I visited a dealer who supplies small display and carton shops and installs the machines himself. His customers mount printed sheets on board by hand and can't keep up. He wants a semi-automatic sheet laminator: the machine feeds board from a pile and glues it, and one operator adds each print. He expects to take 30 a year.

**Work**
- Sheets up to 1,100 mm wide and 1,600 mm long; boards from 400 mm long.
- Board 0.6 to 10 mm thick, up to 3 kg each.
- 300 finished pairs an hour, with the print within 1.5 mm of its place on the board.
- One shift a day. Stopping to change pallets is acceptable.

**Board supply**
- Pallets of 800 x 1,200 or 1,000 x 1,200 mm, 144 mm high, loaded up to 1,000 kg.
- At least 700 mm of board on the pallet.
- Loading by hand pallet truck from a flat floor. The shops rent, so no pit.

**Site**
- Everything, including the operator's place and the finished stack, within 7.0 x 3.0 m. Aisles and opened doors don't count.
- No more than 2,500 kg without board.
- 400 V three-phase supply, 5 kW, and air at 6 bar.
- Water-based PVA glue from 20-litre pails.
- Dry indoor shops with paper dust and spilt glue.

**Rules and upkeep**
- CE marking, with safety distances to ISO 13857.
- Every shop runs different formats, so the dealer must be able to set the machine with hand tools.
- He wants wearing parts that any stockist holds.

**Cost**
He compares us with imported machines. We need a works cost below €55,000.

## Design

Lengths are in mm. Positions along the machine start at the mouth of the pallet bay.

## Design decisions

**1. Three loads and one clock.** A full pile and a platform of about 325 kg need 1,325 × 9.81 = 13.0 kN. One board weighs 29 N. At 300 pairs an hour, each pair has 12 s.

**2. Prints go above the board pile.** Ramp, lift, glue unit, belts, press and tray take 6.43 m. A 1.6 m print table in line would make 8.0 m; one beside the machine would make 2.44 + 1.1 = 3.5 m wide. Both break the floor limit. The prints therefore lie over the feeder and glue unit, and the operator slides each one down a 21° table. The price is reach and support: the print table is 1,312 above the operator's step, and only 890 long, so 1,600 prints overhang it at both ends.

**3. The belts are long enough to free the glue nip.** The front stops are at 3,564 and the glue nip is at 1,795. A stopped 1,600 board ends at 1,964, so its tail is 169 past the glue nip. The widest space between driven rollers is 255, so a 400 board is always driven. At 130 rpm, 120 rollers give 0.82 m/s. Travel in and out takes 2.6 + 2.2 s, and picking and squaring about 1.5 s. That leaves over 5 s for the operator.

**4. The lift lies almost on the floor.** A scissor table folds up beneath its deck and would need a pit or a long ramp. Four 12B chains instead carry the platform by its sides, so the top of its 15 mm deck comes down to 20 above the floor.
- With 1,600 boards, the front chains take 67% of the load. A pile 800 wide stands 166 off centre, so the nearer one carries about 58% of that: 13.0 × 0.67 × 0.58 = 5.1 kN, against 29 kN breaking load.
- Each front sprocket turns on a fixed stub. At its 35 mm shoulder, 5.1 kN × 40 mm / 4,209 mm³ = 48 MPa.
- With 5% friction, a full lift needs 13.0 × 1.05 = 13.7 kN for 18 s. A helical-worm gearmotor of 700 N m would give 700 N m / 51.8 mm = 13.5 kN, and daily lifting needs rated torque in hand. Helical-bevel gears lose less: with the same 1.1 kW and a 40 mm bore, the gearmotor gives 820 N m / 51.8 mm = 15.8 kN at 50 mm/s.
- Four 10 mm pins a side carry the top plates' load into the posts, so it doesn't depend on slot nuts gripping.
- I estimate 9 mm of deck sag under a full pile and accept it, because photocells watch the top of the pile.

**5. Each cup has its own ejector.** A cup that misses a narrow board then takes no vacuum from the others. At 0.3 bar, counting only the 25 mm bores of the lips, four cups hold 4 × 491 × 0.03 = 59 N, twice the heaviest board. With the pickers spread for full width, boards narrower than about 420 hang from one cup, and those up to about 760 from two. For heavy narrow board, the pickers slide together along their bar. Their silencers allow a pitch of 150, so three cups reach 66 + 300 + 25 = 391 from the pile's near edge and hold 44 N.

**6. Glue goes on from above.** Gluing the underside would mean turning every board over. The trough lies between an applicator and a metering roller, both stainless against wet glue. Over a 1,427 span the applicator sags about 0.02, a tenth of the 0.2 film. Bearings set 1 mm off centre in bronze bushes turn ±12°, which shifts the film by ±0.2. The backing roller yields downward, so the nip sits 5 above the board path, half the thickest board.

**7. Clamp first, then release.** If the stops dropped while the sheets were loose, the press could pull them askew.
- The sloping table's lip ends 15 above the path, 5 clear of a glued 10 mm board.
- Both sheets meet up to four stop fingers, depending on their width. A pusher sets the board's side edge, and an adjustable lay guides the print.
- A rubber roller clamps the pair on the belts. Only then do the fingers dip and the belts start.

**8. The press yields on springs.** Each spring gives 19 N/mm × 14 mm = 270 N at rest and about 460 N with 10 mm board. Star knobs set the gap. Whether this pressure bonds every board is to be tested.

**9. Bolted aluminium profile, not a welded frame.** A welded frame over 2 m long needs large fixtures and machined pads. At 30 a year and this cost, 41 different pieces sawn from four slotted sections suit better. They also save mass, and the slots give the dealer his adjustment.

**10. What the main drives have to do**

| Drive | Needs | Has |
|---|---|---|
| Press | (920 + 400 N) × 0.05 × 0.06 m = 4 N m | 50 N m |
| Sloping table, lowered | 38 kg × 9.81 × 0.9 m × cos 21° = 313 N m | 430 N m |
| Belt table | 85 kg × 9.81 × 1.1 m = 920 N m | 1,250 N m |
| Cup lift, with about 5 kg of its own | 8 × 9.81 = 78 N | 240 N |

The masses, levers and rolling friction are estimates. The glue drive has 50 N m; drag from the glue is to be tested. The feed motor has 36 N m for the feed nip and belts together. Photocells and end switches suffice, so no axis has an encoder.

**11. Switchgear stays on the operator's side.** Three gasketed cabinets hang there. Cables leave through their floors and follow the lower beams. Slack loops serve the carriage, swinging tables and doors. Valves sit on the far side, in the lift motor's hood.

## Making
- **Profiles:** sawn, jig-drilled and anodised.
- **Plates and covers:** mostly laser-cut, and folded where needed. This needs no special dies.
- **Platform:** plasma-cut S235 deck, with welded side strips because the full 1,622 width exceeds a 1,500 plate.
- **Ramp:** 20 mm aluminium plate, milled to a wedge.
- **Rollers:** nine tubes with welded stainless journals; bearing seats are ground after welding. Five have bonded rubber sleeves.
- **Roller cheeks:** 20 mm steel, plasma-cut, then milled for bearing seats and windows.
- **Bought:** four gearmotors, 22 bearings of one size (6207), 12B chains, HTD 8M belts, pneumatics and switchgear.

## Assembly and service
1. Bolt up the main frame.
2. Build the glue unit and press on the bench, then lower them in.
3. Add the belt table, upper frame, and sloping and print tables.
4. Build the feeder complete, push it under the print table and link it.
5. Hang the cabinets, wire up, then dock the step and tray.

For access, the sloping table swings up 55°, then the belt table 10°. Toothed belts come off behind their lids. Changing a glue roller means taking off the three tables, lifting out the unit and drawing off one cheek; I accept that for a rare job.

## Check against the brief
- **Formats:** met for boards of 1,100 x 1,600, as the rubber rollers are 1,190 wide and the deck is 1,605 long. Prints of that length overhang their table, so feeding them is to be tested. Boards 400 long are to be tested too. The tray's sheet runs 160 past its rails toward the press, so the middle of such a board is 70 past the sheet's edge when its tail leaves the press; a sheet that ended with the rails would leave it 84 short. Nips open 12 for 10 mm board; the glue gap of 0.4 suits 0.6 mm.
- **3 kg board:** met from 391 wide, with 59 N of hold at full width and 44 N from three pickers pushed together, against 29 N; missed for a 3 kg board narrower than that, as one cup's 15 N won't lift 29 N and two cups only just balance it. Such boards need ejectors with shorter silencers, so that three cups fit; how narrow does the dealer's heaviest board get? Porous board is to be tested.
- **300 pairs an hour:** to be tested with an operator.
- **1.5 mm register:** to be tested.
- **One shift, with pallet stops:** the single lift relies on those stops; life in one-shift use is to be tested.
- **1,000 kg pile:** met, 15.8 kN rated against 13.7 kN with friction.
- **Pallets and pile height:** met; both pallets fit, as the deck leaves 1,311 beside the pallet lay and is 1,605 long, and 700 of board stands 84 below the picking height, which leaves room for the truck to raise it.
- **Flat floor, no pit:** met for the pit; rolling in a full pallet by hand is to be tested. With half the load on 80 mm fork rollers, a 5 mm step to the deck would take about 4.9 kN × 0.55 = 2.7 kN of push. The ramp therefore ends flush with the deck and is 600 long. From its 1 mm nose it rises 19, which takes 4.9 kN × 19 / 600 = 0.16 kN on top of the truck's rolling drag. The nose itself would take 4.9 kN × 0.23 = 1.1 kN from a standstill, so the truck must come rolling: at 0.3 m/s, 1,000 kg carries 45 J, and lifting half of it by 1 mm takes 4.9 J.
- **Floor space:** met, 6.43 x 2.44 m, or 2.71 m wide with the air hose coiled beside it, within 7.0 x 3.0 m.
- **Mass:** met on an estimate of 2,200 kg against 2,500; to be weighed.
- **Supply:** met. At an estimated 75% efficiency, motors and controls draw 3.15 / 0.75 + 0.12 = 4.3 kW of the 5 available; cylinders are sized for 6 bar.
- **PVA pails:** met; a pump draws from the pail.
- **Dust and glue:** sealed bearings, gaskets and a drip tray; to be tested.
- **CE and ISO 13857:** missed at the feeder; the rest is to be assessed. The press infeed meets its distance, with a 19 slot 149 before the nip against 120 required. The feed guard stands only 68 before its nip and relies on the light curtain, which ends at 785 and may be reached over. The curtain must be taller. Its height has to be worked out to ISO 13855, from the measured stopping times of lift, carriage and rollers. The model below doesn't have the taller curtain; CE marking and release wait for it.
- **Hand-tool setting:** met, by knobs, slots and screws.
- **Stock wearing parts:** missed in part. Bearings, chains and drive belts are stock sizes; the rubber sleeves, guide shoes, glue seals and sheet belts are made to size. Would the dealer hold a set of these for his shops?
- **€55,000:** not costed; a priced parts list, with the hours for making and assembly, has to be drawn up before release. Stock profile, sheet metal without special dies, repeated rollers and hand-fed prints serve it.

design.py (build123d, millimetres) builds the pieces and their assembly, and ends with product, the parts list, where each made piece names the folder of its shop programs. Its other words: bodies: what moves as one, the first standing still; joins: how the copies of a body hold; joints: a tree, each at 0 in the pose drawn; stops: copies that meet at the end of a range; loops: pins that close a linkage; couples: gears, screws, belts and cables; springs: their two ends; cables: drawn only; order: each copy with the way it comes from, and how far; show: about six seconds of the product at work; beside: lies by the product; carries: the load of its use; yearly: how many are made in a year; spec: the ratings, loads, sizes and flows of such a product; drives: what moves each axis; tools: tool points with their payload. Part 1 of 7:

FILE: design.py
"""Semi-automatic sheet laminator for sheets of 1100 x 1600, with a pile-lift board feeder.

x runs across the machine, from the operator's side (near, -x) to the drive side (far);
y runs with the sheet, from the mouth of the feeder bay to the stacking tray.
"""
import math
from collections import defaultdict, namedtuple
from contextlib import contextmanager
from functools import cache, wraps

from build123d import *


NEAR, FAR = SIDES = (-1, 1)

# Slotted profiles: thickness and depth; 8 mm slots, one core in each square cell
BEAM, RAIL = 60, 40
P40, P60, P120, P160 = (RAIL, RAIL), (BEAM, BEAM), (BEAM, 120), (BEAM, 160)
SLOT_MOUTH, SLOT_LIP, SLOT_WIDTH, SLOT_FLOOR = 8.2, 4, 17, 9
SLOT_DEPTH = {RAIL: 12.5, BEAM: 17}
CORE_BORE = {RAIL: 6.8, BEAM: 10.2}  # tapped M8 and M12
PROFILE_WALL = {RAIL: 3, BEAM: 4.5}
CORES_120, CORES_160 = (-30, 30), (-50, 50)
NUT_LENGTH, NUT_REACH = 20, 12
FOOT, FOOT_DISC, FOOT_STEM, FOOT_THREAD = 95, 80, 135, 16  # the posts begin at FOOT
PLATE, SKIN = 12, 2

# Feeder frame
BAY = 785  # half the clear width between the posts
WALL, POST_X, LINING = BAY + BEAM, BAY + BEAM / 2, BAY - PLATE
FEEDER_LENGTH, FEEDER_TOP = 1430, 1208
FRONT_POST_Y, REAR_POST_Y = P160[1] / 2, FEEDER_LENGTH - P160[1] / 2
OUTER_SLOTS = (FRONT_POST_Y + CORES_160[0], REAR_POST_Y + CORES_160[1])
INNER_SLOTS = (FRONT_POST_Y + CORES_160[1], REAR_POST_Y + CORES_160[0])
UPPER_CROSS_Z, LOWER_CROSS_Z = 725, 290
TOP_PLATE_Z, TOP_PLATE_SCREWS = 1068, (1095, 1175)
SHEAR_PIN, SHEAR_PIN_Z = (10, 20), (1110, 1160)
GUIDE_RAIL_Y, GUIDE_RAIL_Z, GUIDE_RAIL_HEIGHT = 112, 945, 120
BASE_PLATE, BASE_Z, BASE_HEIGHT, BASE_BEVEL = 10, 85, 170, 70
FAR_BEAM_Y, FAR_BEAM_Z = 100, 730
WALL_RAIL_Y, WALL_RAIL_Z, STUB_Z, STUB_LENGTH = 110, (280, 990), (370, 915), 100
BRACKET, BRACKET_MARGIN = (RAIL, 100, 5), 20
PANEL, PANEL_Y, PANEL_SCREWS, PANEL_SET_OUT, PANEL_FLANGE = 1.5, 162, (250, 760, 1200), 8, 24
FASCIA_Z, FASCIA_SCREWS, FASCIA_NOTCH_Z = 1012, (1095, 1180), 1070
OILING_SLOT, OILING_SLOT_AT = (145, 8), (608, 1180)
CONDUIT, CLIP, CLIP_OFFSET, FRONT_CLIP_Z, SIDE_CLIP_Z = 12, (15, 2), 20, (890, 1145), 735
HOOD_Y, HOOD_X, HOOD_Z, HOOD_FLANGE = 94, 1075, 300, 84
OUTRIGGER_LENGTH, OUTRIGGER_Z = 165, (250, 725)
CURTAIN, CURTAIN_Z, CURTAIN_LENGTH, CURTAIN_CAP, CURTAIN_WINDOW = 48, 130, 655, 12, (3, 34)
CURTAIN_STRIP = 10
BUMPER = (70, 110, 188)
THRESHOLD_X, THRESHOLD_Y, THRESHOLD_LENGTH, THRESHOLD = -450, -788, 1225, (600, 1, 20)

# Pile lift
PATH, DATUM_X = 960, -546  # height of the board's path, and the line of its near edge; the pile's top is kept 12 under the path
DECK, DECK_LOW, DECK_HIGH, DECK_PLATE = 170, 20, 940, 15  # the platform's top: as it stands, lowest, highest; its thickness
DECK_HALF, DECK_FRONT, DECK_REAR, DECK_SEAM = 745, -185, 1420, 705
DECK_TABS = ((180, 262), (450, 595), (705, 995), (1190, 1260))
PALLET_LAY, PALLET_LAY_Y, PALLET_LAY_SCREWS, PALLET_LAY_SET = (50, 12), (700, 1400), (860, 1320), 30
CARRIER_X, CARRIER, CARRIER_HEIGHT = 811, 8, 180
CHAIN_PITCH, SPROCKET_TEETH, CHAIN_ROLLER = 19.05, 17, 12.1  # ISO 606 12B-1
CHAIN_WIDTH, CHAIN_INSIDE, CHAIN_OUTER_INSIDE, CHAIN_LINK, CHAIN_PIN = 22, 11.7, 15.75, 16, 5.72
LINK_PIN = CHAIN_OUTER_INSIDE - 0.15
SPROCKET_R = CHAIN_PITCH / 2 / math.sin(math.pi / SPROCKET_TEETH)
SPROCKET_TIP, SPROCKET_RIM, SPROCKET_HUB, FRONT_HUB = 56, 11, 64, 86
LIFT_CHAIN_X, TIE_CHAIN_X = 832, 798
SPROCKET_X = (LIFT_CHAIN_X + TIE_CHAIN_X) / 2
SPROCKET_WIDTH = LIFT_CHAIN_X - TIE_CHAIN_X + SPROCKET_RIM
LIFT_Y, LIFT_Z, LIFT_PITCHES, TIE_PITCHES, IDLER_TAKE_UP = 1080, 1125, 124, 96, 10
CHAIN_Y = (LIFT_Y - (TIE_PITCHES - SPROCKET_TEETH) * CHAIN_PITCH / 2, LIFT_Y)
IDLER_Z = LIFT_Z - (LIFT_PITCHES - SPROCKET_TEETH) * CHAIN_PITCH / 2
LIFT_SHAFT, LIFT_TUBE_BORE, LIFT_TUBE, LIFT_PLUG = 40, 28, 1400, 40
LIFT_PLUG_X, LIFT_SHAFT_ENDS = LIFT_TUBE / 2 - LIFT_PLUG, {NEAR: 843, FAR: 1065}
STUB_FLANGE, STUB_NOSE, STUB_SPIGOT, STUB_SEAT, END_DISC = (117, 80, 10), ((40, 13), (70, 19)), 43.8, 34.98, (44, 5)  # flange: pitch, width, screw; seat: 35 g6
STUB_SHOULDER_X = SPROCKET_X - SPROCKET_WIDTH / 2 - 0.2
STUB_SHAFT = (*STUB_NOSE, (STUB_SPIGOT, STUB_SHOULDER_X - LINING + PLATE), (STUB_SEAT, SPROCKET_WIDTH + 0.4))  # diameter and length, from the bay outward
LIFT_KEY, GEARBOX_KEY, DRIVE_KEY = (12, 8, 45, 5), (12, 8, 140, 5), (8, 7, 25, 4)  # DIN 6885 A: width, height, length, depth in the shaft
FlangeUnit = namedtuple("FlangeUnit", "bore pitch housing screw flange height insert set_screw")
LIFT_BEARING = FlangeUnit(LIFT_SHAFT, 144, 100, 12, 15, 36, 51, 8)
ANCHOR, ANCHOR_Z, ANCHOR_SCREWS, ANCHOR_SET = (20, 40, 118), 34, (76, 106), 8  # thickness, width, height; heights are above the deck
TONGUE, TONGUE_REACH, TONGUE_EDGE, PIN_HOLE, ANCHOR_LUG, ANCHOR_LUG_Z = 14, 10, 6.5, 5.8, 20, 8
ROD, ROD_X, ROD_Y, ROD_FOOT_Z = 20, 796, 650, 45
ROD_HOLDER, ROD_ANGLE, SHOE, SHOE_PLAY = (44, 15), (BEAM, 100, 12), (80, 26, 50), 1.6
ROD_Z = (ROD_FOOT_Z, ROD_FOOT_Z + DECK_HIGH - DECK_LOW + SHOE[2])
SHOE_SLOT, SLIDE_BORE, SHAFT_FIT, HOLDER_BORE = ROD + 0.4, ROD + 0.2, 20.02, 30.2
TORQUE_PLATE_Y, TORQUE_PLATE_Z = (950, 1328), (900, 1205)
BEVEL_BOX, BEVEL_FLANGE, BEVEL_HOLES = (170, 250, 190), (250, 166, 16), (216, 120)
BEVEL_MOTOR, BEVEL_MOTOR_OFFSET, BEVEL_HUB, BEVEL_COLLAR = (156, 400), (-45, 130), 65, 18
GEARBOX_KEY_X = 960
PILE_STOP, PILE_STOP_Z, PILE_STOP_PITCH, PILE_STOPS = (50, 6), (110, PATH - 5), 230, 6
BLAST, BLAST_Z, BLAST_STOPS = (16, 14, 20), PATH - 18, (1, 3)
SIDE_GUIDE_Y, SIDE_GUIDE, SIDE_GUIDE_Z, CORNER_GUIDE_Y, CORNER_GUIDE = 345, (160, PLATE), (205, 1060), 1130, 60
SIDE_GUIDE_HOLE, SIDE_GUIDE_HOLE_UP = 18, 24

# Back guide
BACK_ROD_X, BACK_ROD_Z, BACK_ROD_Y = 745, 985, (680, 1010)
BACK_HOLDER, BACK_SLIDE, BACK_Y, BACK_Z = (48, 50, 30), (50, 90, 110), 930, 1030
BACK_ARMS = ((-140, 470), (-330, 430))  # x and length
BACK_STRAP = (110, RAIL, 6)
BACK_FINGER, BACK_FINGER_X, BACK_REACH, BACK_REACHES = (40, 8), (-520, -470), 135, (60, 465)  # width, thickness; reach as set, least and most
BACK_FOOT, BACK_FOOT_Z = (30, 14), PATH - 18

# Suction carriage
HEAD_Y, HEAD_Z = 1200, 1070
CARRIAGE_Y, CARRIAGE_Z, CARRIAGE_HALF = 1235, 1180, 540
ADVANCE, CUP_STROKE, SIDE_STROKE = 135, 50, 40
ADVANCE_BODY, ADVANCE_BORE, ADVANCE_ROD, ADVANCE_GAP = (56, 60, 185), 25, 12, 5
GUIDE_X, GUIDE_ROD, GUIDE_BLOCK, BUSHING = 450, (16, 300), (80, 40, 60), (28, 70)  # LM16LUU
BUSHING_PLATE, BUSHING_Y = (130, 10), (1122, 1212)  # the downstream end of each block
BUSHING_SEAT = BUSHING[0] + 0.03
GUIDED_BODY, GUIDED_BORE, GUIDED_RODS, GUIDED_HOLES, YOKE = (84, 36, 37), 20, (10, 60), 36, (80, 30, 10)
CUP_CYLINDER_X, SUCTION_Z = 300, 1080
SUCTION_Y = CARRIAGE_Y + RAIL / 2 + GUIDED_BODY[1] / 2
PICKER_X, CUP_Z = (-500, -170, 170, 500), PATH + 8  # the raised cups hold the board level with the feed nip
CLAMP, CLAMP_FOOT, CLAMP_BACK, CLAMP_SLIT, CLAMP_SCREWS = (32, 44, 20), (68, 10), 20, 3, 52
PICKER_Y = SUCTION_Y + RAIL / 2 + CLAMP_BACK
STEM, CUP, EJECTOR = (20, 100), (50, 50, 12), (70, 30, 60)
G14, G14_PITCH, G14_BORE, G14_DEPTH = 13.16, 1.337, 11.8, 14  # G1/4

# Main frame
UPRIGHT_Y, UPPER_UPRIGHT_Y, GLUE_POST_Y = 1610, 1830, 2130
GLUE_BEAM_Z, OVERHEAD_Z, OVERHEAD_Y = 1080, 1480, (1120, 2080)
INNER = BAY - BEAM  # inner face of the long beams and press posts
SIDE_BEAM_X = BAY - BEAM / 2
LOW_BEAM_Z, HIGH_BEAM_Z = 230, 840
PRESS_POST_Y, PRESS_BEAM_Z = (3480, 3840), 1020
FLOOR_BEAM_Y = (1900, 3250)
LINK, LINK_Z = (220, 90), 420

# Rollers
ROLLER, ROLLER_FACE, CORE, CORE_BORE_D, COVER_FACE = 120, 1200, 100, 80, 1190
COVER_BORE, PULLEY_BORE = CORE + 0.1, CORE + 0.2
LOW_Z, HIGH_Z = PATH - ROLLER / 2, PATH + ROLLER / 2
PULLEY, PULLEY_TEETH, PULLEY_FLANGE, PULLEY_WIDTH, TOOTHED_BELT, BELT_PITCH = 80, 32, 87, 28, (20, 3), 8  # HTD 8M
BELT_LENGTHS = {"Feed belt": 776, "Drum belt": 1160, "Glue belt": 1016, "Press belt": 696}
BELT_SLACK, TENSION_ROLLER, TENSION_BOSS, TENSION_THROW = 0.5, (50, 24), (34, 27.5), 9
TENSION_AT = {"Feed belt": (0.26, 1), "Drum belt": (0.74, 1), "Glue belt": (0.5, -1), "Press belt": (0.5, 1)}  # share of the span, and side of the slack run
SPAN = {name: (length - PULLEY_TEETH * BELT_PITCH) / 2 - BELT_SLACK for name, length in BELT_LENGTHS.items()}  # the cheeks are bored to these centres
FEED_Y, GLUE_Y, TAIL_Y, PRESS_Y = 1545, 1795, 3470, 3725
DRUM_Y = FEED_Y + SPAN["Drum belt"]
GEAR_MODULE, GEAR_TEETH, GEAR_FACE, GEAR_HUB = 3, 40, 16, (56, 12)
GLUE_GAP, FILM, GLUE_RISE = 0.4, 0.2, 5  # the backing roller yields downward, so the glue nip lies half the thickest board higher
GLUE_Z, BACKING_Z = HIGH_Z + GLUE_RISE, LOW_Z + GLUE_RISE - GLUE_GAP
METER_RISE = 1.75 * 360 / GEAR_TEETH  # so that the gears mesh with both keys upward
METER_Y = GLUE_Y - (ROLLER + FILM) * math.cos(math.radians(METER_RISE))
METER_Z = GLUE_Z + (ROLLER + FILM) * math.sin(math.radians(METER_RISE))
CHEEK = 20
CHEEK_X = INNER - CHEEK
BEARING = (35, 72, 17)  # 6207
BEARING_RINGS, LEAD_IN, BUSH_PRESS = 47, 0.5, 0.04
SEAT, TIGHT_SEAT, JOURNAL = (72.02, BEARING[2] + 0.2, 64), 71.97, 35.02  # 72 H7 with its depth and shoulder; 72 N7, where the outer ring turns; 35 m6
PLUG_X, SPIGOT, PLUG_SEAT = 570, CORE_BORE_D - 0.2, (CORE_BORE_D - 0.18, 31)
JOURNAL_COLLAR, GRIND_STOCK = (90, 5), 0.4
IDLE_JOURNAL = ((SPIGOT, ROLLER_FACE / 2 - PLUG_X), JOURNAL_COLLAR, (50, 34.5), (45, 65), (JOURNAL, 19.5))  # each shoulder leaves 0.5 for the lengths of tube and ties
DRIVE_JOURNAL = (*IDLE_JOURNAL, (30, 32))  # short enough for a pulley to slide off inside the frame
TAIL_JOURNAL = (*IDLE_JOURNAL[:2], (45, 34.5), (JOURNAL, 19.5))
PULLEY_X = 742
FEED_MOTOR, GLUE_MOTOR, PRESS_MOTOR = ((y + shift, z - math.sqrt(SPAN[name] ** 2 - shift ** 2))
                                       for name, y, z, shift in (("Feed belt", FEED_Y, LOW_Z, 75), ("Glue belt", GLUE_Y, GLUE_Z, 85), ("Press belt", PRESS_Y, LOW_Z, 0)))
MOTOR_FLANGE, MOTOR_SPIGOT, MOTOR_HOLES, MOTOR_CASE, MOTOR_FRAME = (160, 14), 64, 92, (135, 150), (150, 250)
BLOCK, BLOCK_TOP, BLOCK_EARS, BLOCK_FLANGE, BLOCK_CORNER, BLOCK_PLAY = 92, 82, 108, 8, 9, 0.2
NIP_OPENS = 12
SPRING, SPRING_WIRE, SPRING_COILS, SPRING_FITTED, SPRING_FREE = 18, 3.2, 17, 85, 99
SPRING_FOOT, SPRING_SLOT, SPRING_INSET = 58, 32, 9
GAP_STUD, SPRING_STUD, STUD_END, GAP_KNOB, CHEEK_TOP = 160, 80, 10, 50, 1190
GAP_BRACKET, GAP_BRACKET_AT, JACK_SCREW, JACK_INSET = (54, 20, 16), (1740, 962), 30, 6
ECCENTRIC, ECCENTRIC_FLANGE, ECCENTRICITY, ECCENTRIC_EAR = 88, 100, 1, 62
ECCENTRIC_SEAT, SPRING_POCKET = ECCENTRIC - 0.06, SPRING + 0.5
GLUE_CHEEK = ((1495, 490), (1960, 490), (2190, 720), (2190, 905), (2100, 905), (1910, 1050), (1910, CHEEK_TOP), (1470, CHEEK_TOP), (1470, 800), (1495, 800))
PRESS_CHEEK = ((3480, 560), (3840, 560), (3840, CHEEK_TOP), (3576, CHEEK_TOP), (3576, 958), (3480, 958))
CHEEK_SPACER, CHEEK_SPACER_Z, PRESS_SCREWS = (40, 80), 545, (610, 920)
GUARD_TIE_Z, GUIDE_TIE_Z = 1150, PATH - 25
GLUE_TIES = ((1640, 800), (2080, 700), (1630, GUIDE_TIE_Z), (1501, GUARD_TIE_Z), (1880, GUARD_TIE_Z))
PRESS_TIES = ((3540, 760), (3642, GUIDE_TIE_Z), (3600, GUARD_TIE_Z), (3795, GUARD_TIE_Z))
BOARD_GUIDE, BOARD_GUIDE_Y, BRIDGE_Y, FINGER_SLOT, BRIDGE_SLOT_TO = 1320, (1577, 1655), (3545, 3692), 13, 3621
NIP_GUARD, NIP_GUARD_Z, GUARD_NOTCH, GLUE_COVER, COVER_HOLE = (2 * CHEEK_X - 6, 4), (PATH + 16, GUARD_TIE_Z + RAIL / 2), 9, 1372, 16
GUARD_SWITCH, GUARD_SWITCH_X, GUARD_SWITCH_GAP = (60, 24, 14), -500, 4
STAND_OFF, STAND_OFF_THREAD, PRESS_GUARD, PRESS_GUARD_Y = 35, 12, (164, 330), 3695
BELT_CASES = {NEAR: ((1493, 2050), (848, 1130)), FAR: ((1493, 1942), (590, 1080))}
LID_SCREWS = {NEAR: ((1506, 862), (1720, 990), (1930, 990)), FAR: ((1750, 620), (1720, 900), (1915, 1000))}
DAM_BAR, DAM_BAR_AT, DAM, DAM_SEAL, DAM_SQUEEZE = 30, (1782, 1140), 12, 3, 0.75
DAM_EDGE, DAM_TOP, DAM_RELIEF, DAM_TONGUE = 36, 26, 52, 24
NOZZLE_HOLDER, NOZZLE, NOZZLE_BORE, PROBE = (70, 90, 44), 12, 12.5, (12, 80)
PROBE_PITCH = 1  # IEC 60947-5-2
DRIP_TRAY, DRIP_TRAY_Z, DRAIN_X = (1244, 240, 48), 776, -560
PUMP, PUMP_X, PAIL, PAIL_AT = (150, 110, 140), -250, (290, 340), (100, 2250)

# Belt table and register
BELT_X, BELT = (-500, -390, -140, 140, 390, 500), (80, 2)
CROWN = (ROLLER - 2 * BELT[1], 114.5, 90)  # middle and edge diameter, width
BED_X, BED_Z, BED_Y, BED_CROSS_Y = 620, 935, (2075, 3390), (2330, 2790, FLOOR_BEAM_Y[1])
BED_PLATE_X, BED_PLATE_REACH, BED_PLATE_R, BED_PLATE_SCREWS = BED_X + RAIL / 2, 190, 52, (115, 165)
PIVOT_BUSH = (45.1, 55, CHEEK)
BED_SWING = 10
PUSHER_Y, PUSHER, PUSHER_FLARE, BED_SHEET_TO = 3335, (160, 24, 4), (80, 25), TAIL_Y - 35
STOP_AT, STOP_SHAFT, STOP_BUSH, STOP_SWING, STOP_STROKE = (3560, 925), 20, (20.06, 26, CHEEK), 56, 40
FINGER_X, FINGER, FINGER_REACH, FINGER_RISE, FINGER_HUB = (-530, -465, 0, 480), 10, 4, 58, 19
LEVER_ARM, COLLAR = STOP_STROKE / 2 / math.sin(math.radians(STOP_SWING / 2)), 12
PINCH_STROKE, PINCH_OVERTRAVEL, PINCH_TYRE, PINCH_X, PINCH_HALF = 25, 2, (50, 30), 270, 530
PINCH_Z, TYRE_BORE = PATH + PINCH_STROKE - PINCH_OVERTRAVEL + PINCH_TYRE[0] / 2, STOP_SHAFT + 0.1
PINCH_BLOCK, PINCH_BLOCK_BORE, PINCH_OFFSET, PINCH_ARM, PINCH_ARM_SCREWS = (53, 40, 56), 18, 20, 10, (1160, 1265)
PINCH_BAR_AT = (TAIL_Y + PINCH_OFFSET - (GUIDED_BODY[1] + RAIL) / 2, 1075)
PINCH_GUARD, PINCH_GUARD_Z = 1380, (PATH + 25, PINCH_BAR_AT[1] + RAIL / 2)

# Overhead and sloping tables
TABLE_RAIL_Y, TABLE_RAIL_Z = (1150, 1450, 1720, 1980), OVERHEAD_Z + CORES_120[0]
END_CAP = (68, 126, 10)
APRON_AT, APRON_TILT, HANGER = (1340, 1365), 30, 6
LAY_STRIP, LAY_STOP, LAY_SCREWS = 5, (RAIL, 15, 60), (870, 940, 1010, 1080)
GRIP, GRIP_X, GRIP_HOLES = (180, 34, 22), 120, 160
LAY_X, LAY_LENGTH, LAY_Z, LAY_PLATE_Y, LAY_STRIP_Y = 725, 370, (1325, 1600), (845, 1108), (1183, 1245)
HINGE_AT, SLOPE, SLOPE_SWING = (2050, TABLE_RAIL_Z), 21, 55
SLOPE_X, SLOPE_FROM, SLOPE_TO, SLOPE_CROSS = 680, 30, 1290, (420, 820, 1220)
SLOPE_KNEE, LIP, LIP_FROM, LIP_FALL = 1360, (1080, 112), 1280, 3
SLOPE_LAY, SLOPE_LAY_AT, SLOPE_LAY_SET = 50, (300, 1270), 12
SLOPE_SCREWS = (100, 680, 1260)
HINGE_SHAFT, HINGE_BUSH, SWING_PIN = 20, (20.06, 25, 15), (250, -55)

# Cylinders with an eye at each end: bore, rod, pin, width of the eyes
BIG_RAM, SMALL_RAM = (50, 20, 12, 40), (20, 8, 8, 16)
LUG, SWING_LUG, STOP_LUG, BED_LUG, BED_LUG_PIN = 25, (76, 64), (24, 70), (80, RAIL, 58), 40
STOP_PIN = (STOP_AT[0] + LEVER_ARM * math.cos(math.radians(STOP_SWING / 2)), STOP_AT[1] + STOP_STROKE / 2)
STOP_DEAD_LENGTH = 131  # ISO 6432, bore 20: 95 from its eye to the rod's end, and 36 for the rod eye
SWING_BASE, STOP_BASE = (2260, HIGH_BEAM_Z), (STOP_PIN[0], STOP_PIN[1] - STOP_DEAD_LENGTH - 2 * STOP_STROKE)
BED_BASE = (FLOOR_BEAM_Y[1], LOW_BEAM_Z + P160[1] / 2 + BED_LUG_PIN)
BED_PIN = (FLOOR_BEAM_Y[1], BED_Z - RAIL / 2 - BED_LUG_PIN)

# Cabinets: width, height, depth with the door; place: x of the back, y and z of the middle
CABINETS = {"Feeder": (760, 850, 190), "Main": (560, 800, 200), "Press": (380, 580, 180)}
CABINET_AT = {"Feeder": (-WALL - RAIL, 1030, 595), "Main": (-WALL, 1910, 560), "Press": (-BAY, 3645, 630)}
DOOR, DOOR_GAP, CABINET_LIP, PANEL_MARGIN, MOUNT_PLATE, MOUNT_SPACER = 20, 2, 20, 8, 3, 20
GASKET, GASKET_LEG = (7, 2.6), (3, 8)  # width and free thickness; the leg that is stuck to the walls
FILTER, FILTER_CUT, FILTER_DEPTH, FILTER_Z = 112, 92, 104, {"Feeder": (335, 840), "Main": (290, 730), "Press": ()}
KNOB_THREAD, KNOB_PITCH, LOCK_INSET, DOOR_HINGE = 22, 1.5, 45, (46, 50, 6)
DOOR_OPENS, LOCK_NECK, EARTH_INSET = 110, 6, 45
ENTRY, ENTRY_CUT, ENTRY_HOLES, ENTRY_PITCH = (240, 50, 10), (204, 26), 12, 17
DIN_RAIL = (300, 35, 7.5)  # IEC 60715
BOARD, BOARD_HOLES, BOARD_SPACER = (120, 70, 1.6), (110, 60), 10
SCREEN, SCREEN_AT, SCREEN_TILT, SCREEN_ARM, SCREEN_PANEL = (330, 225, 150), (2175, 1000), 12, (110, 8), 14
SCREEN_BACK, SCREEN_ARM_Y, HANDLE, GLAND_Y, GLAND_UP = 205, 2080, (16, 300, 150, 40), (2040, 2085), 60
STOP_BOX, STATION, STATION_Y = (72, 72, 52), (70, 170, 38, 18), 250
STATION_GLAND, STATION_GLAND_Z, STATION_ROOM = ((30, 8), (22, 22)), 22, (60, 100, 30)  # nut and dome: diameter and reach
VALVES, VALVES_Y = (56, 260, 100), 650
REGULATOR, REGULATOR_AT = (50, 55, 60), (935, 1135)
SENSOR, PHOTOCELL, SENSOR_BOX, HEAD_BOX_X, BEAM_BOX_Y = (20, 40, 22), (20, 44, 30), (140, 30, 22), 650, 860
CARRIER_TOP, FOOT_ROOM = CARRIER_HEIGHT - DECK_PLATE, 120
TOP_SENSORS = ((1222, DECK_HIGH - 15 + CARRIER_TOP), (1248, DECK_HIGH - 6 + CARRIER_TOP))  # the far carrier's upper edge trips them: upper end, overtravel
LOW_SENSORS = ((880, DECK_LOW + 3 + CARRIER_TOP), (1200, FOOT_ROOM))  # lower end, and the halt that leaves room for a foot
PILE_SENSOR_X, REGISTER_SENSOR_X, SHEET_SENSOR_HOLE = (-520, -480), -445, 16
PILE_SWITCH, PILE_SWITCH_X, PILE_SWITCH_Z = (30, 60, 30), -420, PATH + 15
START_BUTTONS = (110, 160)  # from the press cabinet's front wall
STOP_BOX_AT, BOARD_Z, PLUG, PLUG_AT = (850, 200), 370, (64, 150), (950, 2500)
COIL_AT, COIL_R, AIR_PLUG = (1190, 70), 150, 12
ROOF_LIP, ROOF_SCREWS = 6, (80, 715, 1350)

# Operator's step and stacking tray
STEP_X, STEP_Y, STEP_TOP, STRAP = -1365, (2380, PRESS_POST_Y[0] + BEAM), 170, (50, 210, 8)
PLANK, PLANKS, PLANK_WALL, PLANK_WEB = (80, 25), 7, 3.5, 12
STAND_Y, STAND_X, STAND_TOP, STAND_BASE, STAND_CROSS_Z = 4800, 600, 800, (PRESS_POST_Y[1] + BEAM + STRAP[2], 5300), 330
TRAY, TRAY_Z, TRAY_TILT, TRAY_GUSSET, TRAY_STOP = (1180, 1650, 3), 600, 15, 10, (90, 170, 6)
TRAY_STOP_X, TRAY_SIDE_STOPS, TRAY_RAILS = (-490, 0, 490), (-450, 450), 4
TRAY_LEAD = 160  # how far the sheet runs past its rails toward the press

# Materials and finishes
STEEL, SHEET_STEEL, SHAFT_STEEL, STAINLESS = "mild steel S235", "steel DC01", "steel C45", "stainless steel 304"
WELDING_STEEL = "structural steel S355"
EXTRUDED, ALUMINIUM, SHEET_ALUMINIUM = "aluminium 6063-T6", "aluminium 6061-T6", "aluminium 5052-H32"
CHAMPAGNE, SILVER, BLACK_ANODISED = "#b09a68 anodised aluminium", "#c4c8c8 anodised aluminium", "#1c1c1e anodised aluminium"
GREY, GREEN, IVORY, BLACK = "#8b8884 paint", "#5f9d68 paint", "#d6d5c8 paint", "#18181a paint"
BRUSHED, BLACKENED, ZINC, SLATE = "#948d88 stainless steel", "blackened steel", "zinc steel", "#2a2e36 paint"
BLACK_PLASTIC, GREY_PLASTIC, RED_PLASTIC, YELLOW_PLASTIC = "#161618 plastic", "#c3c3bb plastic", "#c8201c plastic", "#e6c414 plastic"

# Screws: pitch, clearance hole, head of a cap screw and of a button screw, key
Thread = namedtuple("Thread", "pitch clearance cap button key")
THREADS = {3: Thread(0.5, 3.4, 5.5, 5.7, 2.5), 4: Thread(0.7, 4.5, 7, 7.6, 3), 5: Thread(0.8, 5.5, 8.5, 9.5, 4), 6: Thread(1, 6.6, 10, 10.5, 5),
           8: Thread(1.25, 9, 13, 14, 6), 10: Thread(1.5, 11, 16, 17.5, 8), 12: Thread(1.75, 13.5, 18, None, 10), 16: Thread(2, 17.5, 24, None, 14)}
SCREW_LENGTHS = (6, 8, 10, 12, 14, 16, 20, 22, 25, 30, 35, 40, 45, 50, 55, 60, 65, 70, 75, 80, 90, 100, 110, 120, 130, 140, 150, 160, 180, 190, 200)
CAP, BUTTON, SUNK, GRUB = "Cap screw", "Button screw", "Countersunk screw", "Set screw"
STANDARDS = {CAP: "ISO4762", BUTTON: "ISO7380", SUNK: "ISO10642", GRUB: "ISO4026"}
SUNK_HEAD = 2.24
CLINCH_HOLE, CLINCH_SHANK, CLINCH_BODY = 5.4, 1.9, (7.9, 2.1)
WASHER, EARTH_LUG, LUG_BARREL = (6.4, 18, 1.6), (6.4, 11, 1), (12, 10)  # bore, outside, thickness; offset and height of the barrel


# ---------------------------------------------------------------- Parts list, hole series and shared features

X, Y, Z = Vector(1, 0, 0), Vector(0, 1, 0), Vector(0, 0, 1)
ON_BASE, UNDER = (Align.CENTER, Align.CENTER, Align.MIN), (Align.CENTER, Align.CENTER, Align.MAX)
CORNER, ON_EDGE = (Align.MIN, Align.MIN), (Align.CENTER, Align.MIN)
CUT = Mode.SUBTRACT

PIECES = {}
HOLES = defaultdict(dict)  # every screw leaves its holes here, in the coordinates of each piece that it passes
Bore = namedtuple("Bore", "at way d depth tap sink blind")


def listed(entry):
    def enter(make):
        name = make.__name__.removeprefix("make_").replace("_", " ").capitalize()
        PIECES[name] = entry(name)
        return wraps(make)(cache(make))
    return enter


def made(material, finish):
    return listed(lambda name: {"folder": name.lower().replace(" ", "_"), "material": material, "finish": finish})


def bought(sold_as, finish, grams, **more):
    return listed(lambda name: {"bought": sold_as, "finish": finish, "grams": grams, **more})


def thread(male, d, start, end, pitch=None):
    return {"male": male, "d": d, "pitch": pitch or THREADS[d].pitch, "from": list(start), "to": list(end)}


def polar(r, degrees):
    return r * math.cos(math.radians(degrees)), r * math.sin(math.radians(degrees))


def half_section(points):
    """A closed outline of (radius, z) points, to be revolved about z."""
    with BuildSketch(Plane.XZ) as outline:
        Polygon(*points, align=None)
    return outline.sketch


def drill_depth(bore):
    """A blind tapped hole is drilled three pitches deeper than its thread."""
    return bore.depth + (3 * THREADS[bore.d].pitch if bore.blind and bore.tap else 0)


def tap_drill(d):
    return {8: 6.8, 12: 10.2}.get(d, d - THREADS[d].pitch)


@cache
def hole_tool(d, depth, tap, sink, blind):
    """The room that drill, tap and countersink leave, from z = 0 upward."""
    mouth = [(sink / 2, 0), (d / 2, (sink - d) / 2)] if sink else [(d / 2, 0)]
    r = (tap_drill(d) if tap else d) / 2
    floor = drill_depth(Bore(None, None, d, depth, tap, sink, blind)) if tap else depth
    end = [(r, depth), (r, floor)] * (blind and tap) + [(0, floor + 0.6 * r * blind)]
    face = Face(Wire.make_polygon([(a, 0, b) for a, b in [(0, 0), *mouth, (d / 2, depth), *end]]))
    return Solid.revolve(face, 360, Axis.Z)


def drill(piece):
    """Cuts the piece's hole series into the part that is being built."""
    if HOLES[piece]:
        add([Plane(bore.at, z_dir=bore.way).location * hole_tool(*bore[2:]) for bore in HOLES[piece].values()], mode=CUT)


def cylinder(d, start, end, mode=Mode.ADD):
    """A round boss or bore between two points."""
    run = Vector(end) - Vector(start)
    add(Solid.make_cylinder(d / 2, run.length, Plane(start, z_dir=run)), mode=mode)


def ring(inside, outside, length):
    with BuildPart() as part:
        with BuildSketch():
            Circle(outside / 2)
            Circle(inside / 2, mode=CUT)
        extrude(amount=length)
    return part.part


def rounded_outline(points, radius):
    with BuildSketch() as outline:
        Polygon(*points, align=None)
        fillet(outline.vertices(), radius)
    return outline.sketch


def flat(piece, outline, thickness):
    """A plate of that outline with its screw holes."""
    with BuildPart() as plate:
        extrude(outline, thickness, dir=Z)
        drill(piece)
    return plate.part


def oblong(x, y, radius=2):
    """A rectangle between two x and two y, with its corners broken."""
    return rounded_outline([(x[0], y[0]), (x[1], y[0]), (x[1], y[1]), (x[0], y[1])], radius)


def about(size, middle=0):
    return middle - size / 2, middle + size / 2


def bar(piece, width, height, length):
    """A sawn length of flat bar, along z, with its screw holes."""
    with BuildPart() as part:
        Box(width, height, length, align=ON_BASE)
        drill(piece)
    return part.part


def rod(piece, d, length):
    """A sawn length of round bar, along z, with its screw holes."""
    with BuildPart() as part:
        Cylinder(d / 2, length, align=ON_BASE)
        drill(piece)
    return part.part


def angle(piece, width, height, t, ends):
    """A sawn length of angle between two z, with its screw holes."""
    with BuildPart() as part:
        with BuildSketch(Plane.XY.offset(ends[0])):
            Polygon((0, 0), (width, 0), (width, t), (t, t), (t, height), (0, height), align=None)
        extrude(amount=ends[1] - ends[0])
        drill(piece)
    return part.part


def stepped(steps, edge=0.5):
    """(radius, z) along a shaft of (diameter, length) steps, with every outer edge chamfered."""
    points, z = [], 0
    for k, (d, length) in enumerate(steps):
        before, after = (steps[j][0] if 0 <= j < len(steps) else 0 for j in (k - 1, k + 1))
        points += [(d / 2 - edge, z), (d / 2, z + edge)] if d > before else [(d / 2, z)]
        z += length
        points += [(d / 2, z - edge), (d / 2 - edge, z)] if d > after else [(d / 2, z)]
    return points


def shaft_section(steps):
    points = stepped(steps)
    return half_section([(0, 0), *points, (0, points[-1][1])])


def keyseat(key, d, z):
    """The outline of a key's seat, on its floor, on the +y side of a shaft along z."""
    width, _, length, depth = key
    with BuildSketch(Plane((0, d / 2 - depth, z), x_dir=Z, z_dir=Y)) as seat:
        SlotOverall(length, width)
    return seat.sketch


def keyway_top(key, d):
    return d / 2 - key[3] + key[1] + 0.3


def keyed_bore(key, d):
    with BuildSketch() as bore:
        Circle(d / 2)
        Rectangle(key[0], keyway_top(key, d), align=ON_EDGE)
    return bore.sketch


def bent_section(points, t, inner=None):
    """The section of a strip of thickness t that lies left of a line of points; its inner radius is t unless one is given."""
    inner = inner or t
    line = [Vector(p) for p in points]
    runs = [(b - a).normalized() for a, b in zip(line, line[1:])]
    lefts = [Z.cross(run) for run in runs]
    other = [p + (a + b) * (t / (1 + a.dot(b))) for p, a, b in zip(line, [lefts[0], *lefts], [*lefts, lefts[-1]])]
    with BuildSketch() as section:
        Polygon(*line, *other[::-1], align=None)
        for p, q, a, b in zip(line[1:], other[1:], runs, runs[1:]):
            for corner, radius in zip((p, q), (inner + t, inner) if a.cross(b).Z > 0 else (inner, inner + t)):
                fillet(section.vertices().sort_by_distance(corner)[0], radius)
    return section.sketch


def quarter_bend(t, length):
    """A right-angle bend about y, from below its axis round to +x."""
    return Solid.revolve(Face.make_rect(t, length, Plane((1.5 * t, 0, 0))), 90, Axis.Y)


def fold_box(width, height, depth, t):
    """Adds a sheet with four walls folded up; the long corner seams close to 0.2."""
    knee = 2 * t
    Box(width - 2 * knee, height - 2 * knee, t, align=ON_BASE)
    for turn in (0, 90, 180, 270):
        reach, span, wall = (height, width, width - 2 * t - 0.4) if turn % 180 else (width, height, height)
        with Locations(Rot(Z=turn) * Pos(reach / 2 - knee, 0, knee)):
            add(quarter_bend(t, span - 2 * knee))
            with Locations((1.5 * t, 0, 0)):
                Box(t, wall, depth - knee, align=ON_BASE)


@cache
def profile_section(section):
    """A slotted profile: T-slots round each core, a void in each corner and one between the cores."""
    cell, depth = section
    half, wall, floor = cell / 2, PROFILE_WALL[cell], cell / 2 - SLOT_DEPTH[cell]
    offset = (depth - cell) / 2
    flank = [(SLOT_MOUTH / 2, half), (SLOT_MOUTH / 2, half - SLOT_LIP), (SLOT_WIDTH / 2, half - SLOT_LIP), (SLOT_WIDTH / 2, floor + 4), (SLOT_FLOOR / 2, floor)]
    slot = [*flank[::-1], *((-u, v) for u, v in flank)]
    inner, outer = SLOT_WIDTH / 2 + wall, half - wall
    with BuildSketch() as profile:
        RectangleRounded(cell, depth, 3)
        for end in (0, 180):
            core = Rot(Z=end) * Pos(0, offset)
            with Locations(*(core * Rot(Z=turn) for turn in (-90, 0, 90))):
                Polygon(*slot, align=None, mode=CUT)
            with Locations(core):
                Circle(CORE_BORE[cell] / 2, mode=CUT)
            with Locations(*(core * Pos(s * (inner + outer) / 2, (inner + outer) / 2) for s in SIDES)):
                Rectangle(outer - inner, outer - inner, mode=CUT)
        if offset:
            Rectangle(2 * outer, 2 * (offset - inner), mode=CUT)
    return profile.sketch


def extrusion(piece):
    """A sawn length of slotted profile, along z, drilled and tapped for its joints."""
    section, length = PROFILES[piece]
    with BuildPart() as part:
        extrude(profile_section(section), length, dir=Z)
        drill(piece)
    return part.part


# ---------------------------------------------------------------- Slotted profiles: section and length

PROFILES = {
    "Front post": (P160, FEEDER_TOP - FOOT),
    "Rear post": (P160, FEEDER_TOP - FOOT),
    "Upper cross beam": (P120, 2 * WALL),
    "Lower cross beam": (P160, 2 * WALL),
    "Far beam": (P160, FEEDER_LENGTH - 2 * FAR_BEAM_Y),
    "Wall rail": (P40, FEEDER_LENGTH - 2 * WALL_RAIL_Y),
    "Rail stub": (P40, STUB_LENGTH),
    "Outrigger": (P120, OUTRIGGER_LENGTH),
    "Head beam": (P160, 2 * LINING),
    "Back bar": (P40, 2 * BACK_ROD_X - BACK_SLIDE[0]),
    "Long arm": (P40, BACK_ARMS[0][1]),
    "Short arm": (P40, BACK_ARMS[1][1]),
    "Carriage beam": (P40, 2 * CARRIAGE_HALF),
    "Suction bar": (P40, 2 * CARRIAGE_HALF),
    "Upright": (P160, OVERHEAD_Z - P120[1] / 2 - FOOT),
    "Upper upright": (P160, OVERHEAD_Z - GLUE_BEAM_Z - P120[1]),
    "Glue post": (P120, GLUE_BEAM_Z - P120[1] / 2 - FOOT),
    "Glue beam": (P120, GLUE_POST_Y - UPRIGHT_Y + (P120[1] - P160[1]) / 2),
    "Overhead beam": (P120, OVERHEAD_Y[1] - OVERHEAD_Y[0]),
    "Low beam": (P160, PRESS_POST_Y[0] - UPRIGHT_Y + (P160[1] - P120[1]) / 2),
    "High beam": (P120, PRESS_POST_Y[0] - GLUE_POST_Y),
    "Floor beam": (P160, 2 * INNER),
    "Press front post": (P120, PRESS_BEAM_Z - P120[1] / 2 - FOOT),
    "Press rear post": (P120, PRESS_BEAM_Z - P120[1] / 2 - FOOT),
    "Press beam": (P120, PRESS_POST_Y[1] - PRESS_POST_Y[0] + P120[1]),
    "Cheek tie": (P40, 2 * CHEEK_X),
    "Bed rail": (P40, BED_Y[1] - BED_Y[0]),
    "Bed cross rail": (P40, 2 * BED_X - RAIL),
    "Table rail": (P60, 2 * BAY),
    "Apron": (P120, 2 * (BAY - HANGER)),
    "Lay bar": (P40, LAY_LENGTH),
    "Slope rail": (P40, SLOPE_TO - SLOPE_FROM),
    "Slope cross rail": (P40, 2 * SLOPE_X - RAIL),
    "Pinch bar": (P40, 2 * SLOPE_X + RAIL),
    "Step rail": (P60, -BAY - STRAP[2] - STEP_X),
    "Step leg": (P60, STEP_TOP - PLANK[1] - BEAM),
    "Stand base": (P160, STAND_BASE[1] - STAND_BASE[0]),
    "Stand post": (P160, STAND_TOP),
    "Stand beam": (P160, 2 * STAND_X),
    "Tray rail": (P40, TRAY[1]),
    "Tray cross rail": (P40, TRAY[0] - 2 * RAIL),
}


@made(EXTRUDED, CHAMPAGNE)
def make_front_post():
    """Stands at the bay mouth and carries the curtain outriggers."""
    return extrusion("Front post")


@made(EXTRUDED, CHAMPAGNE)
def make_rear_post():
    """Stands at the feeder's delivery end."""
    return extrusion("Rear post")


@made(EXTRUDED, CHAMPAGNE)
def make_upper_cross_beam():
    """Ties the rear posts and backs the pile stops."""
    return extrusion("Upper cross beam")


@made(EXTRUDED, CHAMPAGNE)
def make_lower_cross_beam():
    """Ties the rear posts near the floor."""
    return extrusion("Lower cross beam")


@made(EXTRUDED, CHAMPAGNE)
def make_far_beam():
    """Braces the drive side of the feeder and carries the valves."""
    return extrusion("Far beam")


@made(EXTRUDED, CHAMPAGNE)
def make_wall_rail():
    """Carries the near panel and the feeder cabinet."""
    return extrusion("Wall rail")


@made(EXTRUDED, CHAMPAGNE)
def make_rail_stub():
    """Backs the free end of a rail bracket."""
    return extrusion("Rail stub")


@made(EXTRUDED, CHAMPAGNE)
def make_outrigger():
    """Holds a curtain bar ahead of the platform."""
    return extrusion("Outrigger")


@made(EXTRUDED, CHAMPAGNE)
def make_head_beam():
    """Spans the feeder above the pile and carries the suction carriage."""
    return extrusion("Head beam")


@made(EXTRUDED, SILVER)
def make_back_bar():
    """Cross bar of the back guide."""
    return extrusion("Back bar")


@made(EXTRUDED, SILVER)
def make_long_arm():
    """Takes the back fingers for long sheets."""
    return extrusion("Long arm")


@made(EXTRUDED, SILVER)
def make_short_arm():
    """Takes the back fingers for middle formats."""
    return extrusion("Short arm")


@made(EXTRUDED, BLACK_ANODISED)
def make_carriage_beam():
    """Moves with the cup advance"""
    return extrusion("Carriage beam")


@made(EXTRUDED, BLACK_ANODISED)
def make_suction_bar():
    """Carries the four pickers, which slide along its slot to suit the board's width"""
    return extrusion("Suction bar")


@made(EXTRUDED, CHAMPAGNE)
def make_upright():
    """Runs from its foot up to the overhead beam."""
    return extrusion("Upright")


@made(EXTRUDED, CHAMPAGNE)
def make_upper_upright():
    """Stands on the glue beam."""
    return extrusion("Upper upright")


@made(EXTRUDED, CHAMPAGNE)
def make_glue_post():
    """Downstream leg of the glue frame."""
    return extrusion("Glue post")


@made(EXTRUDED, CHAMPAGNE)
def make_glue_beam():
    """Top of the glue frame."""
    return extrusion("Glue beam")


@made(EXTRUDED, CHAMPAGNE)
def make_overhead_beam():
    """Carries the top-sheet table out over the feeder."""
    return extrusion("Overhead beam")


@made(EXTRUDED, CHAMPAGNE)
def make_low_beam():
    """Joins glue frame and press near the floor."""
    return extrusion("Low beam")


@made(EXTRUDED, CHAMPAGNE)
def make_high_beam():
    """Joins glue frame and press beside the belts."""
    return extrusion("High beam")


@made(EXTRUDED, CHAMPAGNE)
def make_floor_beam():
    """Ties the two sides of the main frame"""
    return extrusion("Floor beam")


@made(EXTRUDED, CHAMPAGNE)
def make_press_front_post():
    """Takes the ends of the long beams."""
    return extrusion("Press front post")


@made(EXTRUDED, CHAMPAGNE)
def make_press_rear_post():
    """Last leg of the machine"""
    return extrusion("Press rear post")


@made(EXTRUDED, CHAMPAGNE)
def make_press_beam():
    """Top of the press frame"""
    return extrusion("Press beam")


@made(EXTRUDED, SILVER)
def make_cheek_tie():
    """Spaces the two cheeks of a roller unit"""
    return extrusion("Cheek tie")


@made(EXTRUDED, SILVER)
def make_bed_rail():
    """Side of the belt table"""
    return extrusion("Bed rail")


@made(EXTRUDED, SILVER)
def make_bed_cross_rail():
    """Lies between the two runs of the belts"""
    return extrusion("Bed cross rail")


@made(EXTRUDED, SILVER)
def make_table_rail():
    """Cross rail under the overhead table."""
    return extrusion("Table rail")


@made(EXTRUDED, SILVER)
def make_apron():
    """Slanted cross beam under the overhead table."""
    return extrusion("Apron")


@made(EXTRUDED, BLACK_ANODISED)
def make_lay_bar():
    """Carries the side lay of the top-sheet pile."""
    return extrusion("Lay bar")


@made(EXTRUDED, SILVER)
def make_slope_rail():
    """Side of the sloping table."""
    return extrusion("Slope rail")


@made(EXTRUDED, SILVER)
def make_slope_cross_rail():
    """Stiffens the sloping sheet"""
    return extrusion("Slope cross rail")


@made(EXTRUDED, SILVER)
def make_pinch_bar():
    """Bridges the sloping table's lower end and carries the pinch roller"""
    return extrusion("Pinch bar")


@made(EXTRUDED, SILVER)
def make_step_rail():
    """Carries the planks' ends."""
    return extrusion("Step rail")


@made(EXTRUDED, SILVER)
def make_step_leg():
    """Corner leg of the step."""
    return extrusion("Step leg")


@made(EXTRUDED, CHAMPAGNE)
def make_stand_base():
    """Skid of the stacking tray"""
    return extrusion("Stand base")


@made(EXTRUDED, CHAMPAGNE)
def make_stand_post():
    """The tray is set for height in its slots"""
    return extrusion("Stand post")


@made(EXTRUDED, CHAMPAGNE)
def make_stand_beam():
    """Ties the two stand posts"""
    return extrusion("Stand beam")


@made(EXTRUDED, SILVER)
def make_tray_rail():
    """Side of the stacking tray"""
    return extrusion("Tray rail")


@made(EXTRUDED, SILVER)
def make_tray_cross_rail():
    """Carries the tray's sheet; the last one takes the stops"""
    return extrusion("Tray cross rail")


# ---------------------------------------------------------------- Feeder: plates, platform and guides

@made(STEEL, GREY)
def make_top_plate():
    """Carries a bearing and a stub shaft; pins take its load into the posts, and the roof is screwed to its upper edge."""
    with BuildPart() as plate:
        with BuildSketch():
            Rectangle(FEEDER_LENGTH, FEEDER_TOP - TOP_PLATE_Z, align=CORNER)
            with Locations(*((y, LIFT_Z - TOP_PLATE_Z) for y in CHAIN_Y)):
                Circle(LIFT_SHAFT / 2 + 2, mode=CUT)
        extrude(amount=PLATE)
        drill("Top plate")
    return plate.part


@made(ALUMINIUM, CHAMPAGNE)
def make_guide_rail():
    """Takes the pile guides and the upper end of a guide rod."""
    return flat("Guide rail", oblong((0, FEEDER_LENGTH - 2 * GUIDE_RAIL_Y), (0, GUIDE_RAIL_HEIGHT)), PLATE)


@made(STEEL, GREY)
def make_base_plate():
    """Carries the guide rod's foot, and the idlers in slots that take up the chains."""
    points = [(0, BASE_BEVEL), (BASE_BEVEL, 0), (FEEDER_LENGTH - BASE_BEVEL, 0), (FEEDER_LENGTH, BASE_BEVEL), (FEEDER_LENGTH, BASE_HEIGHT), (0, BASE_HEIGHT)]
    with BuildSketch() as outline:
        add(rounded_outline(points, 5))
        with Locations(*((y, IDLER_Z - BASE_Z) for y in CHAIN_Y)):
            SlotCenterToCenter(IDLER_TAKE_UP, THREADS[12].clearance, rotation=90, mode=CUT)
    return flat("Base plate", outline.sketch, BASE_PLATE)


@made(STEEL, GREY)
def make_link_plate():
    """Couples the feeder to the main frame"""
    return flat("Link plate", oblong(about(LINK[0]), about(LINK[1]), 8), PLATE)


@made(STEEL, GREY)
def make_torque_plate():
    """Takes the lift gear motor's torque into the far rear post"""
    with BuildPart() as plate:
        with BuildSketch():
            add(oblong([y - CHAIN_Y[1] for y in TORQUE_PLATE_Y], [z - LIFT_Z for z in TORQUE_PLATE_Z], 10))
            Circle(BEVEL_HUB / 2 + 2.5, mode=CUT)
        extrude(amount=PLATE)
        drill("Torque plate")
    return plate.part


@made(STEEL, GREEN)
def make_deck():
    """The platform's plate, with a recess in each side for a tab strip. It sags 9 under a full pile."""
    with BuildPart() as plate:
        with BuildSketch():
            add(oblong(about(2 * DECK_HALF), (DECK_FRONT, DECK_REAR), 6))
            with Locations(*((s * DECK_HALF, DECK_TABS[0][0]) for s in SIDES)):
                Rectangle(2 * (DECK_HALF - DECK_SEAM), DECK_TABS[-1][1] - DECK_TABS[0][0], align=ON_EDGE, mode=CUT)
        extrude(amount=DECK_PLATE)
        drill("Deck")
    return plate.part


@made(STEEL, GREEN)
def make_pallet_lay():
    """The pallet is pushed in along it; its slots set the boards' edge into the side pusher's reach"""
    (width, t), (front, rear) = PALLET_LAY, PALLET_LAY_Y
    with BuildSketch() as outline:
        add(rounded_outline([(-width - PALLET_LAY_SET, front), (-width, front), (0, front + 2 * width), (0, rear), (-width - PALLET_LAY_SET, rear)], 5))
        with Locations(*((-(width + PALLET_LAY_SET) / 2, y) for y in PALLET_LAY_SCREWS)):
            SlotCenterToCenter(PALLET_LAY_SET, THREADS[12].clearance, mode=CUT)
    return flat("Pallet lay", outline.sketch, t)


@made(STEEL, GREEN)
def make_tab_strip():
    """Reaches between chains and guides to a carrier; deck and tabs together are wider than a plate"""
    with BuildPart() as plate:
        with BuildSketch():
            with Locations((DECK_SEAM, DECK_TABS[0][0])):
                Rectangle(CARRIER_X - DECK_SEAM, DECK_TABS[-1][1] - DECK_TABS[0][0], align=CORNER)
            for (_, start), (end, _) in zip(DECK_TABS, DECK_TABS[1:]):
                add(oblong((DECK_HALF, CARRIER_X + BEAM), (start, end), 6), mode=CUT)
        extrude(amount=DECK_PLATE)
    return plate.part


ANCHOR_Y = SPROCKET_R + TONGUE_REACH + ANCHOR[1] / 2  # from a sprocket's axis


@made(STEEL, GREY)
def make_carrier():
    """Side beam of the platform, notched for the sprocket hubs above and the rod's foot below, and slotted for its anchors."""
    with BuildPart() as plate:
        with BuildSketch():
            add(oblong((DECK_TABS[0][0], DECK_TABS[-1][1]), (0, CARRIER_HEIGHT)))
            with Locations(*((y, LIFT_Z - DECK_HIGH + DECK_PLATE) for y in CHAIN_Y)):
                Circle(FRONT_HUB / 2 + 6, mode=CUT)
            with Locations((ROD_Y, 0)):
                RectangleRounded(ROD_HOLDER[0] + 8, 2 * (ROD_Z[0] - DECK_LOW + DECK_PLATE + 3), 4, mode=CUT)
            with Locations(*((y + ANCHOR_Y, DECK_PLATE + z) for y in CHAIN_Y for z in ANCHOR_SCREWS)):
                SlotCenterToCenter(ANCHOR_SET, THREADS[10].clearance, rotation=90, mode=CUT)
        extrude(amount=CARRIER)
        drill("Carrier")
    return plate.part


TONGUE_HEIGHT = CHAIN_PITCH + 2 * TONGUE_EDGE
ANCHOR_PINS = (ANCHOR[2] - TONGUE_EDGE - CHAIN_PITCH, ANCHOR[2] - TONGUE_EDGE)

def anchor(piece, side):
    """Its tongue stands in the chain in place of an inner link, and a connecting link pins each end of the chain to it.
    The pitch line is at y = 0 and the carrier at x = 0. A screw from below draws it down to level the platform."""
    thickness, width, height = ANCHOR
    with BuildPart() as block:
        with Locations((side * thickness / 2, TONGUE_REACH)):
            Box(thickness, width, height, align=(Align.CENTER, Align.MIN, Align.MIN))
        with Locations((side * (thickness - TONGUE / 2), -TONGUE_EDGE, height)):
            Box(TONGUE, TONGUE_EDGE + TONGUE_REACH, TONGUE_HEIGHT, align=(Align.CENTER, Align.MIN, Align.MAX))
        for z in ANCHOR_PINS:
            cylinder(PIN_HOLE, (0, 0, z), (side * thickness, 0, z), CUT)
        drill(piece)
    return block.part


@made(SHAFT_STEEL, BLACKENED)
def make_chain_anchor():
    """On the far carrier"""
    return anchor("Chain anchor", FAR)


@made(SHAFT_STEEL, BLACKENED)
def make_near_chain_anchor():
    """Mirror image of the far one"""
    return anchor("Near chain anchor", NEAR)


@made(STEEL, GREY)
def make_anchor_lug():
    """Welded to the carrier; the platform rests on it over the head of a levelling screw"""
    return bar("Anchor lug", ANCHOR[0], ANCHOR[1], ANCHOR_LUG)


@made(SHAFT_STEEL, BLACKENED)
def make_guide_rod():
    return rod("Guide rod", ROD, ROD_Z[1] - ROD_Z[0])


@made(STEEL, BLACKENED)
def make_rod_foot():
    """Lower holder of a guide rod, and the platform's bottom stop"""
    return angle("Rod foot", *ROD_ANGLE, about(ROD_HOLDER[0]))


@made(STEEL, BLACKENED)
def make_rod_cap():
    """Upper holder of a guide rod, and the platform's top stop"""
    return bar("Rod cap", *ROD_HOLDER, 2 * (ROD_X - BAY))


@made("PA6", BLACK_PLASTIC)
def make_guide_shoe():
    """A fork on the carrier that slides on the guide rod; its slot is deeper than the loaded carrier leans."""
    width, depth, height = SHOE
    with BuildPart() as shoe:
        with BuildSketch():
            Rectangle(width, depth, align=ON_EDGE)
            with Locations((0, CARRIER_X - ROD_X - SHOE_PLAY + ROD)):
                SlotCenterToCenter(2 * ROD, SHOE_SLOT, rotation=90, mode=CUT)
        extrude(amount=height)
        drill("Guide shoe")
    return shoe.part


@made(WELDING_STEEL, BLACK)
def make_lift_tube():
    """Keeps both sides in step. The shaft is longer than the mill, so its keyed ends are welded into a tube"""
    return ring(LIFT_TUBE_BORE, LIFT_SHAFT, LIFT_TUBE)


def shaft_end_steps(side):
    return (LIFT_TUBE_BORE - 0.2, LIFT_PLUG), (LIFT_SHAFT, LIFT_SHAFT_ENDS[side] - LIFT_TUBE / 2)


def shaft_end_line(side):
    """(radius, z): the shoulder is bevelled at 45 degrees down to a 1 mm root face, so that the weld fuses the tube's whole wall on the plug."""
    start, plug, root, _, _, *end = stepped(shaft_end_steps(side))
    face = root[0] + 1
    return [start, plug, root, (face, LIFT_PLUG), (LIFT_SHAFT / 2, LIFT_PLUG + LIFT_SHAFT / 2 - face), *end]


def shaft_end_keyseats(side):
    return [(key, x - LIFT_PLUG_X) for key, x in ((LIFT_KEY, SPROCKET_X), (GEARBOX_KEY, GEARBOX_KEY_X)) if x < LIFT_SHAFT_ENDS[side]]


def shaft_end(side):
    with BuildPart() as end:
        line = shaft_end_line(side)
        revolve(half_section([(0, 0), *line, (0, line[-1][1])]), Axis.Z)
        for key, z in shaft_end_keyseats(side):
            extrude(keyseat(key, LIFT_SHAFT, z), key[1], mode=CUT)
    return end.part


@made(WELDING_STEEL, "steel")
def make_near_shaft_end():
    """Bright bar 40 h9 for a flange bearing, keyed for a sprocket"""
    return shaft_end(NEAR)


@made(WELDING_STEEL, "steel")
def make_far_shaft_end():
    """As the near end, and keyed for the gear motor"""
    return shaft_end(FAR)


@made(WELDING_STEEL, BLACK)
def make_stub_shaft():
    """Stands still in the top plate; a front sprocket turns on it on two 6207 bearings, one under each chain."""
    with BuildPart() as shaft:
        revolve(shaft_section(STUB_SHAFT), Axis.Z)
        drill("Stub shaft")
    return shaft.part


@made(STEEL, BLACK)
def make_stub_flange():
    """Welded to a stub shaft; it takes the overhung load into the top plate."""
    pitch, width, screw = STUB_FLANGE
    with BuildPart() as flange:
        with BuildSketch():
            rise = math.degrees(math.asin((width / 2 - screw - 4) / (pitch / 2)))
            Circle(width / 2)
            for s in SIDES:
                (u, v), (du, dv) = polar(width / 2, 90 - rise), polar(screw + 4, 90 - rise)
                Polygon(*[(s * u, -v), (s * (pitch / 2 + du), -dv), (s * (pitch / 2 + du), dv), (s * u, v)][::s], align=None)
            with GridLocations(pitch, 0, 2, 1):
                Circle(screw + 4)
            Circle(STUB_SPIGOT / 2 + 0.1, mode=CUT)
        extrude(amount=PLATE)
        drill("Stub flange")
    return flange.part


@made(STEEL, BLACKENED)
def make_end_disc():
    """Keeps a front sprocket's bearings on their stub shaft"""
    with BuildSketch() as outline:
        Circle(END_DISC[0] / 2)
    return flat("End disc", outline.sketch, END_DISC[1])


@made(STAINLESS, "#9fa8a8 stainless steel")
def make_pile_stop():
    """The pile's leading edge rises along six of these; they slide in the beams' slots, and each is tapped for a nozzle."""
    return flat("Pile stop", oblong(about(PILE_STOP[0]), (0, PILE_STOP_Z[1] - PILE_STOP_Z[0])), PILE_STOP[1])


@made(ALUMINIUM, "#8f9190 anodised aluminium")
def make_side_guide():
    with BuildSketch() as outline:
        add(oblong(about(SIDE_GUIDE[0]), (0, SIDE_GUIDE_Z[1] - SIDE_GUIDE_Z[0]), 5))
        with Locations((0, SIDE_GUIDE_HOLE_UP)):
            Circle(SIDE_GUIDE_HOLE / 2, mode=CUT)
    return flat("Side guide", outline.sketch, SIDE_GUIDE[1])


@made(ALUMINIUM, "#9fa8a8 anodised aluminium")
def make_corner_guide():
    return flat("Corner guide", oblong(about(CORNER_GUIDE), (0, SIDE_GUIDE_Z[1] - SIDE_GUIDE_Z[0]), 5), SIDE_GUIDE[1])


@made(SHAFT_STEEL, "chrome")
def make_back_rod():
    return rod("Back rod", ROD, BACK_ROD_Y[1] - BACK_ROD_Y[0])


@made(ALUMINIUM, BLACK_ANODISED)
def make_back_rod_holder():
    return bar("Back rod holder", *BACK_HOLDER)
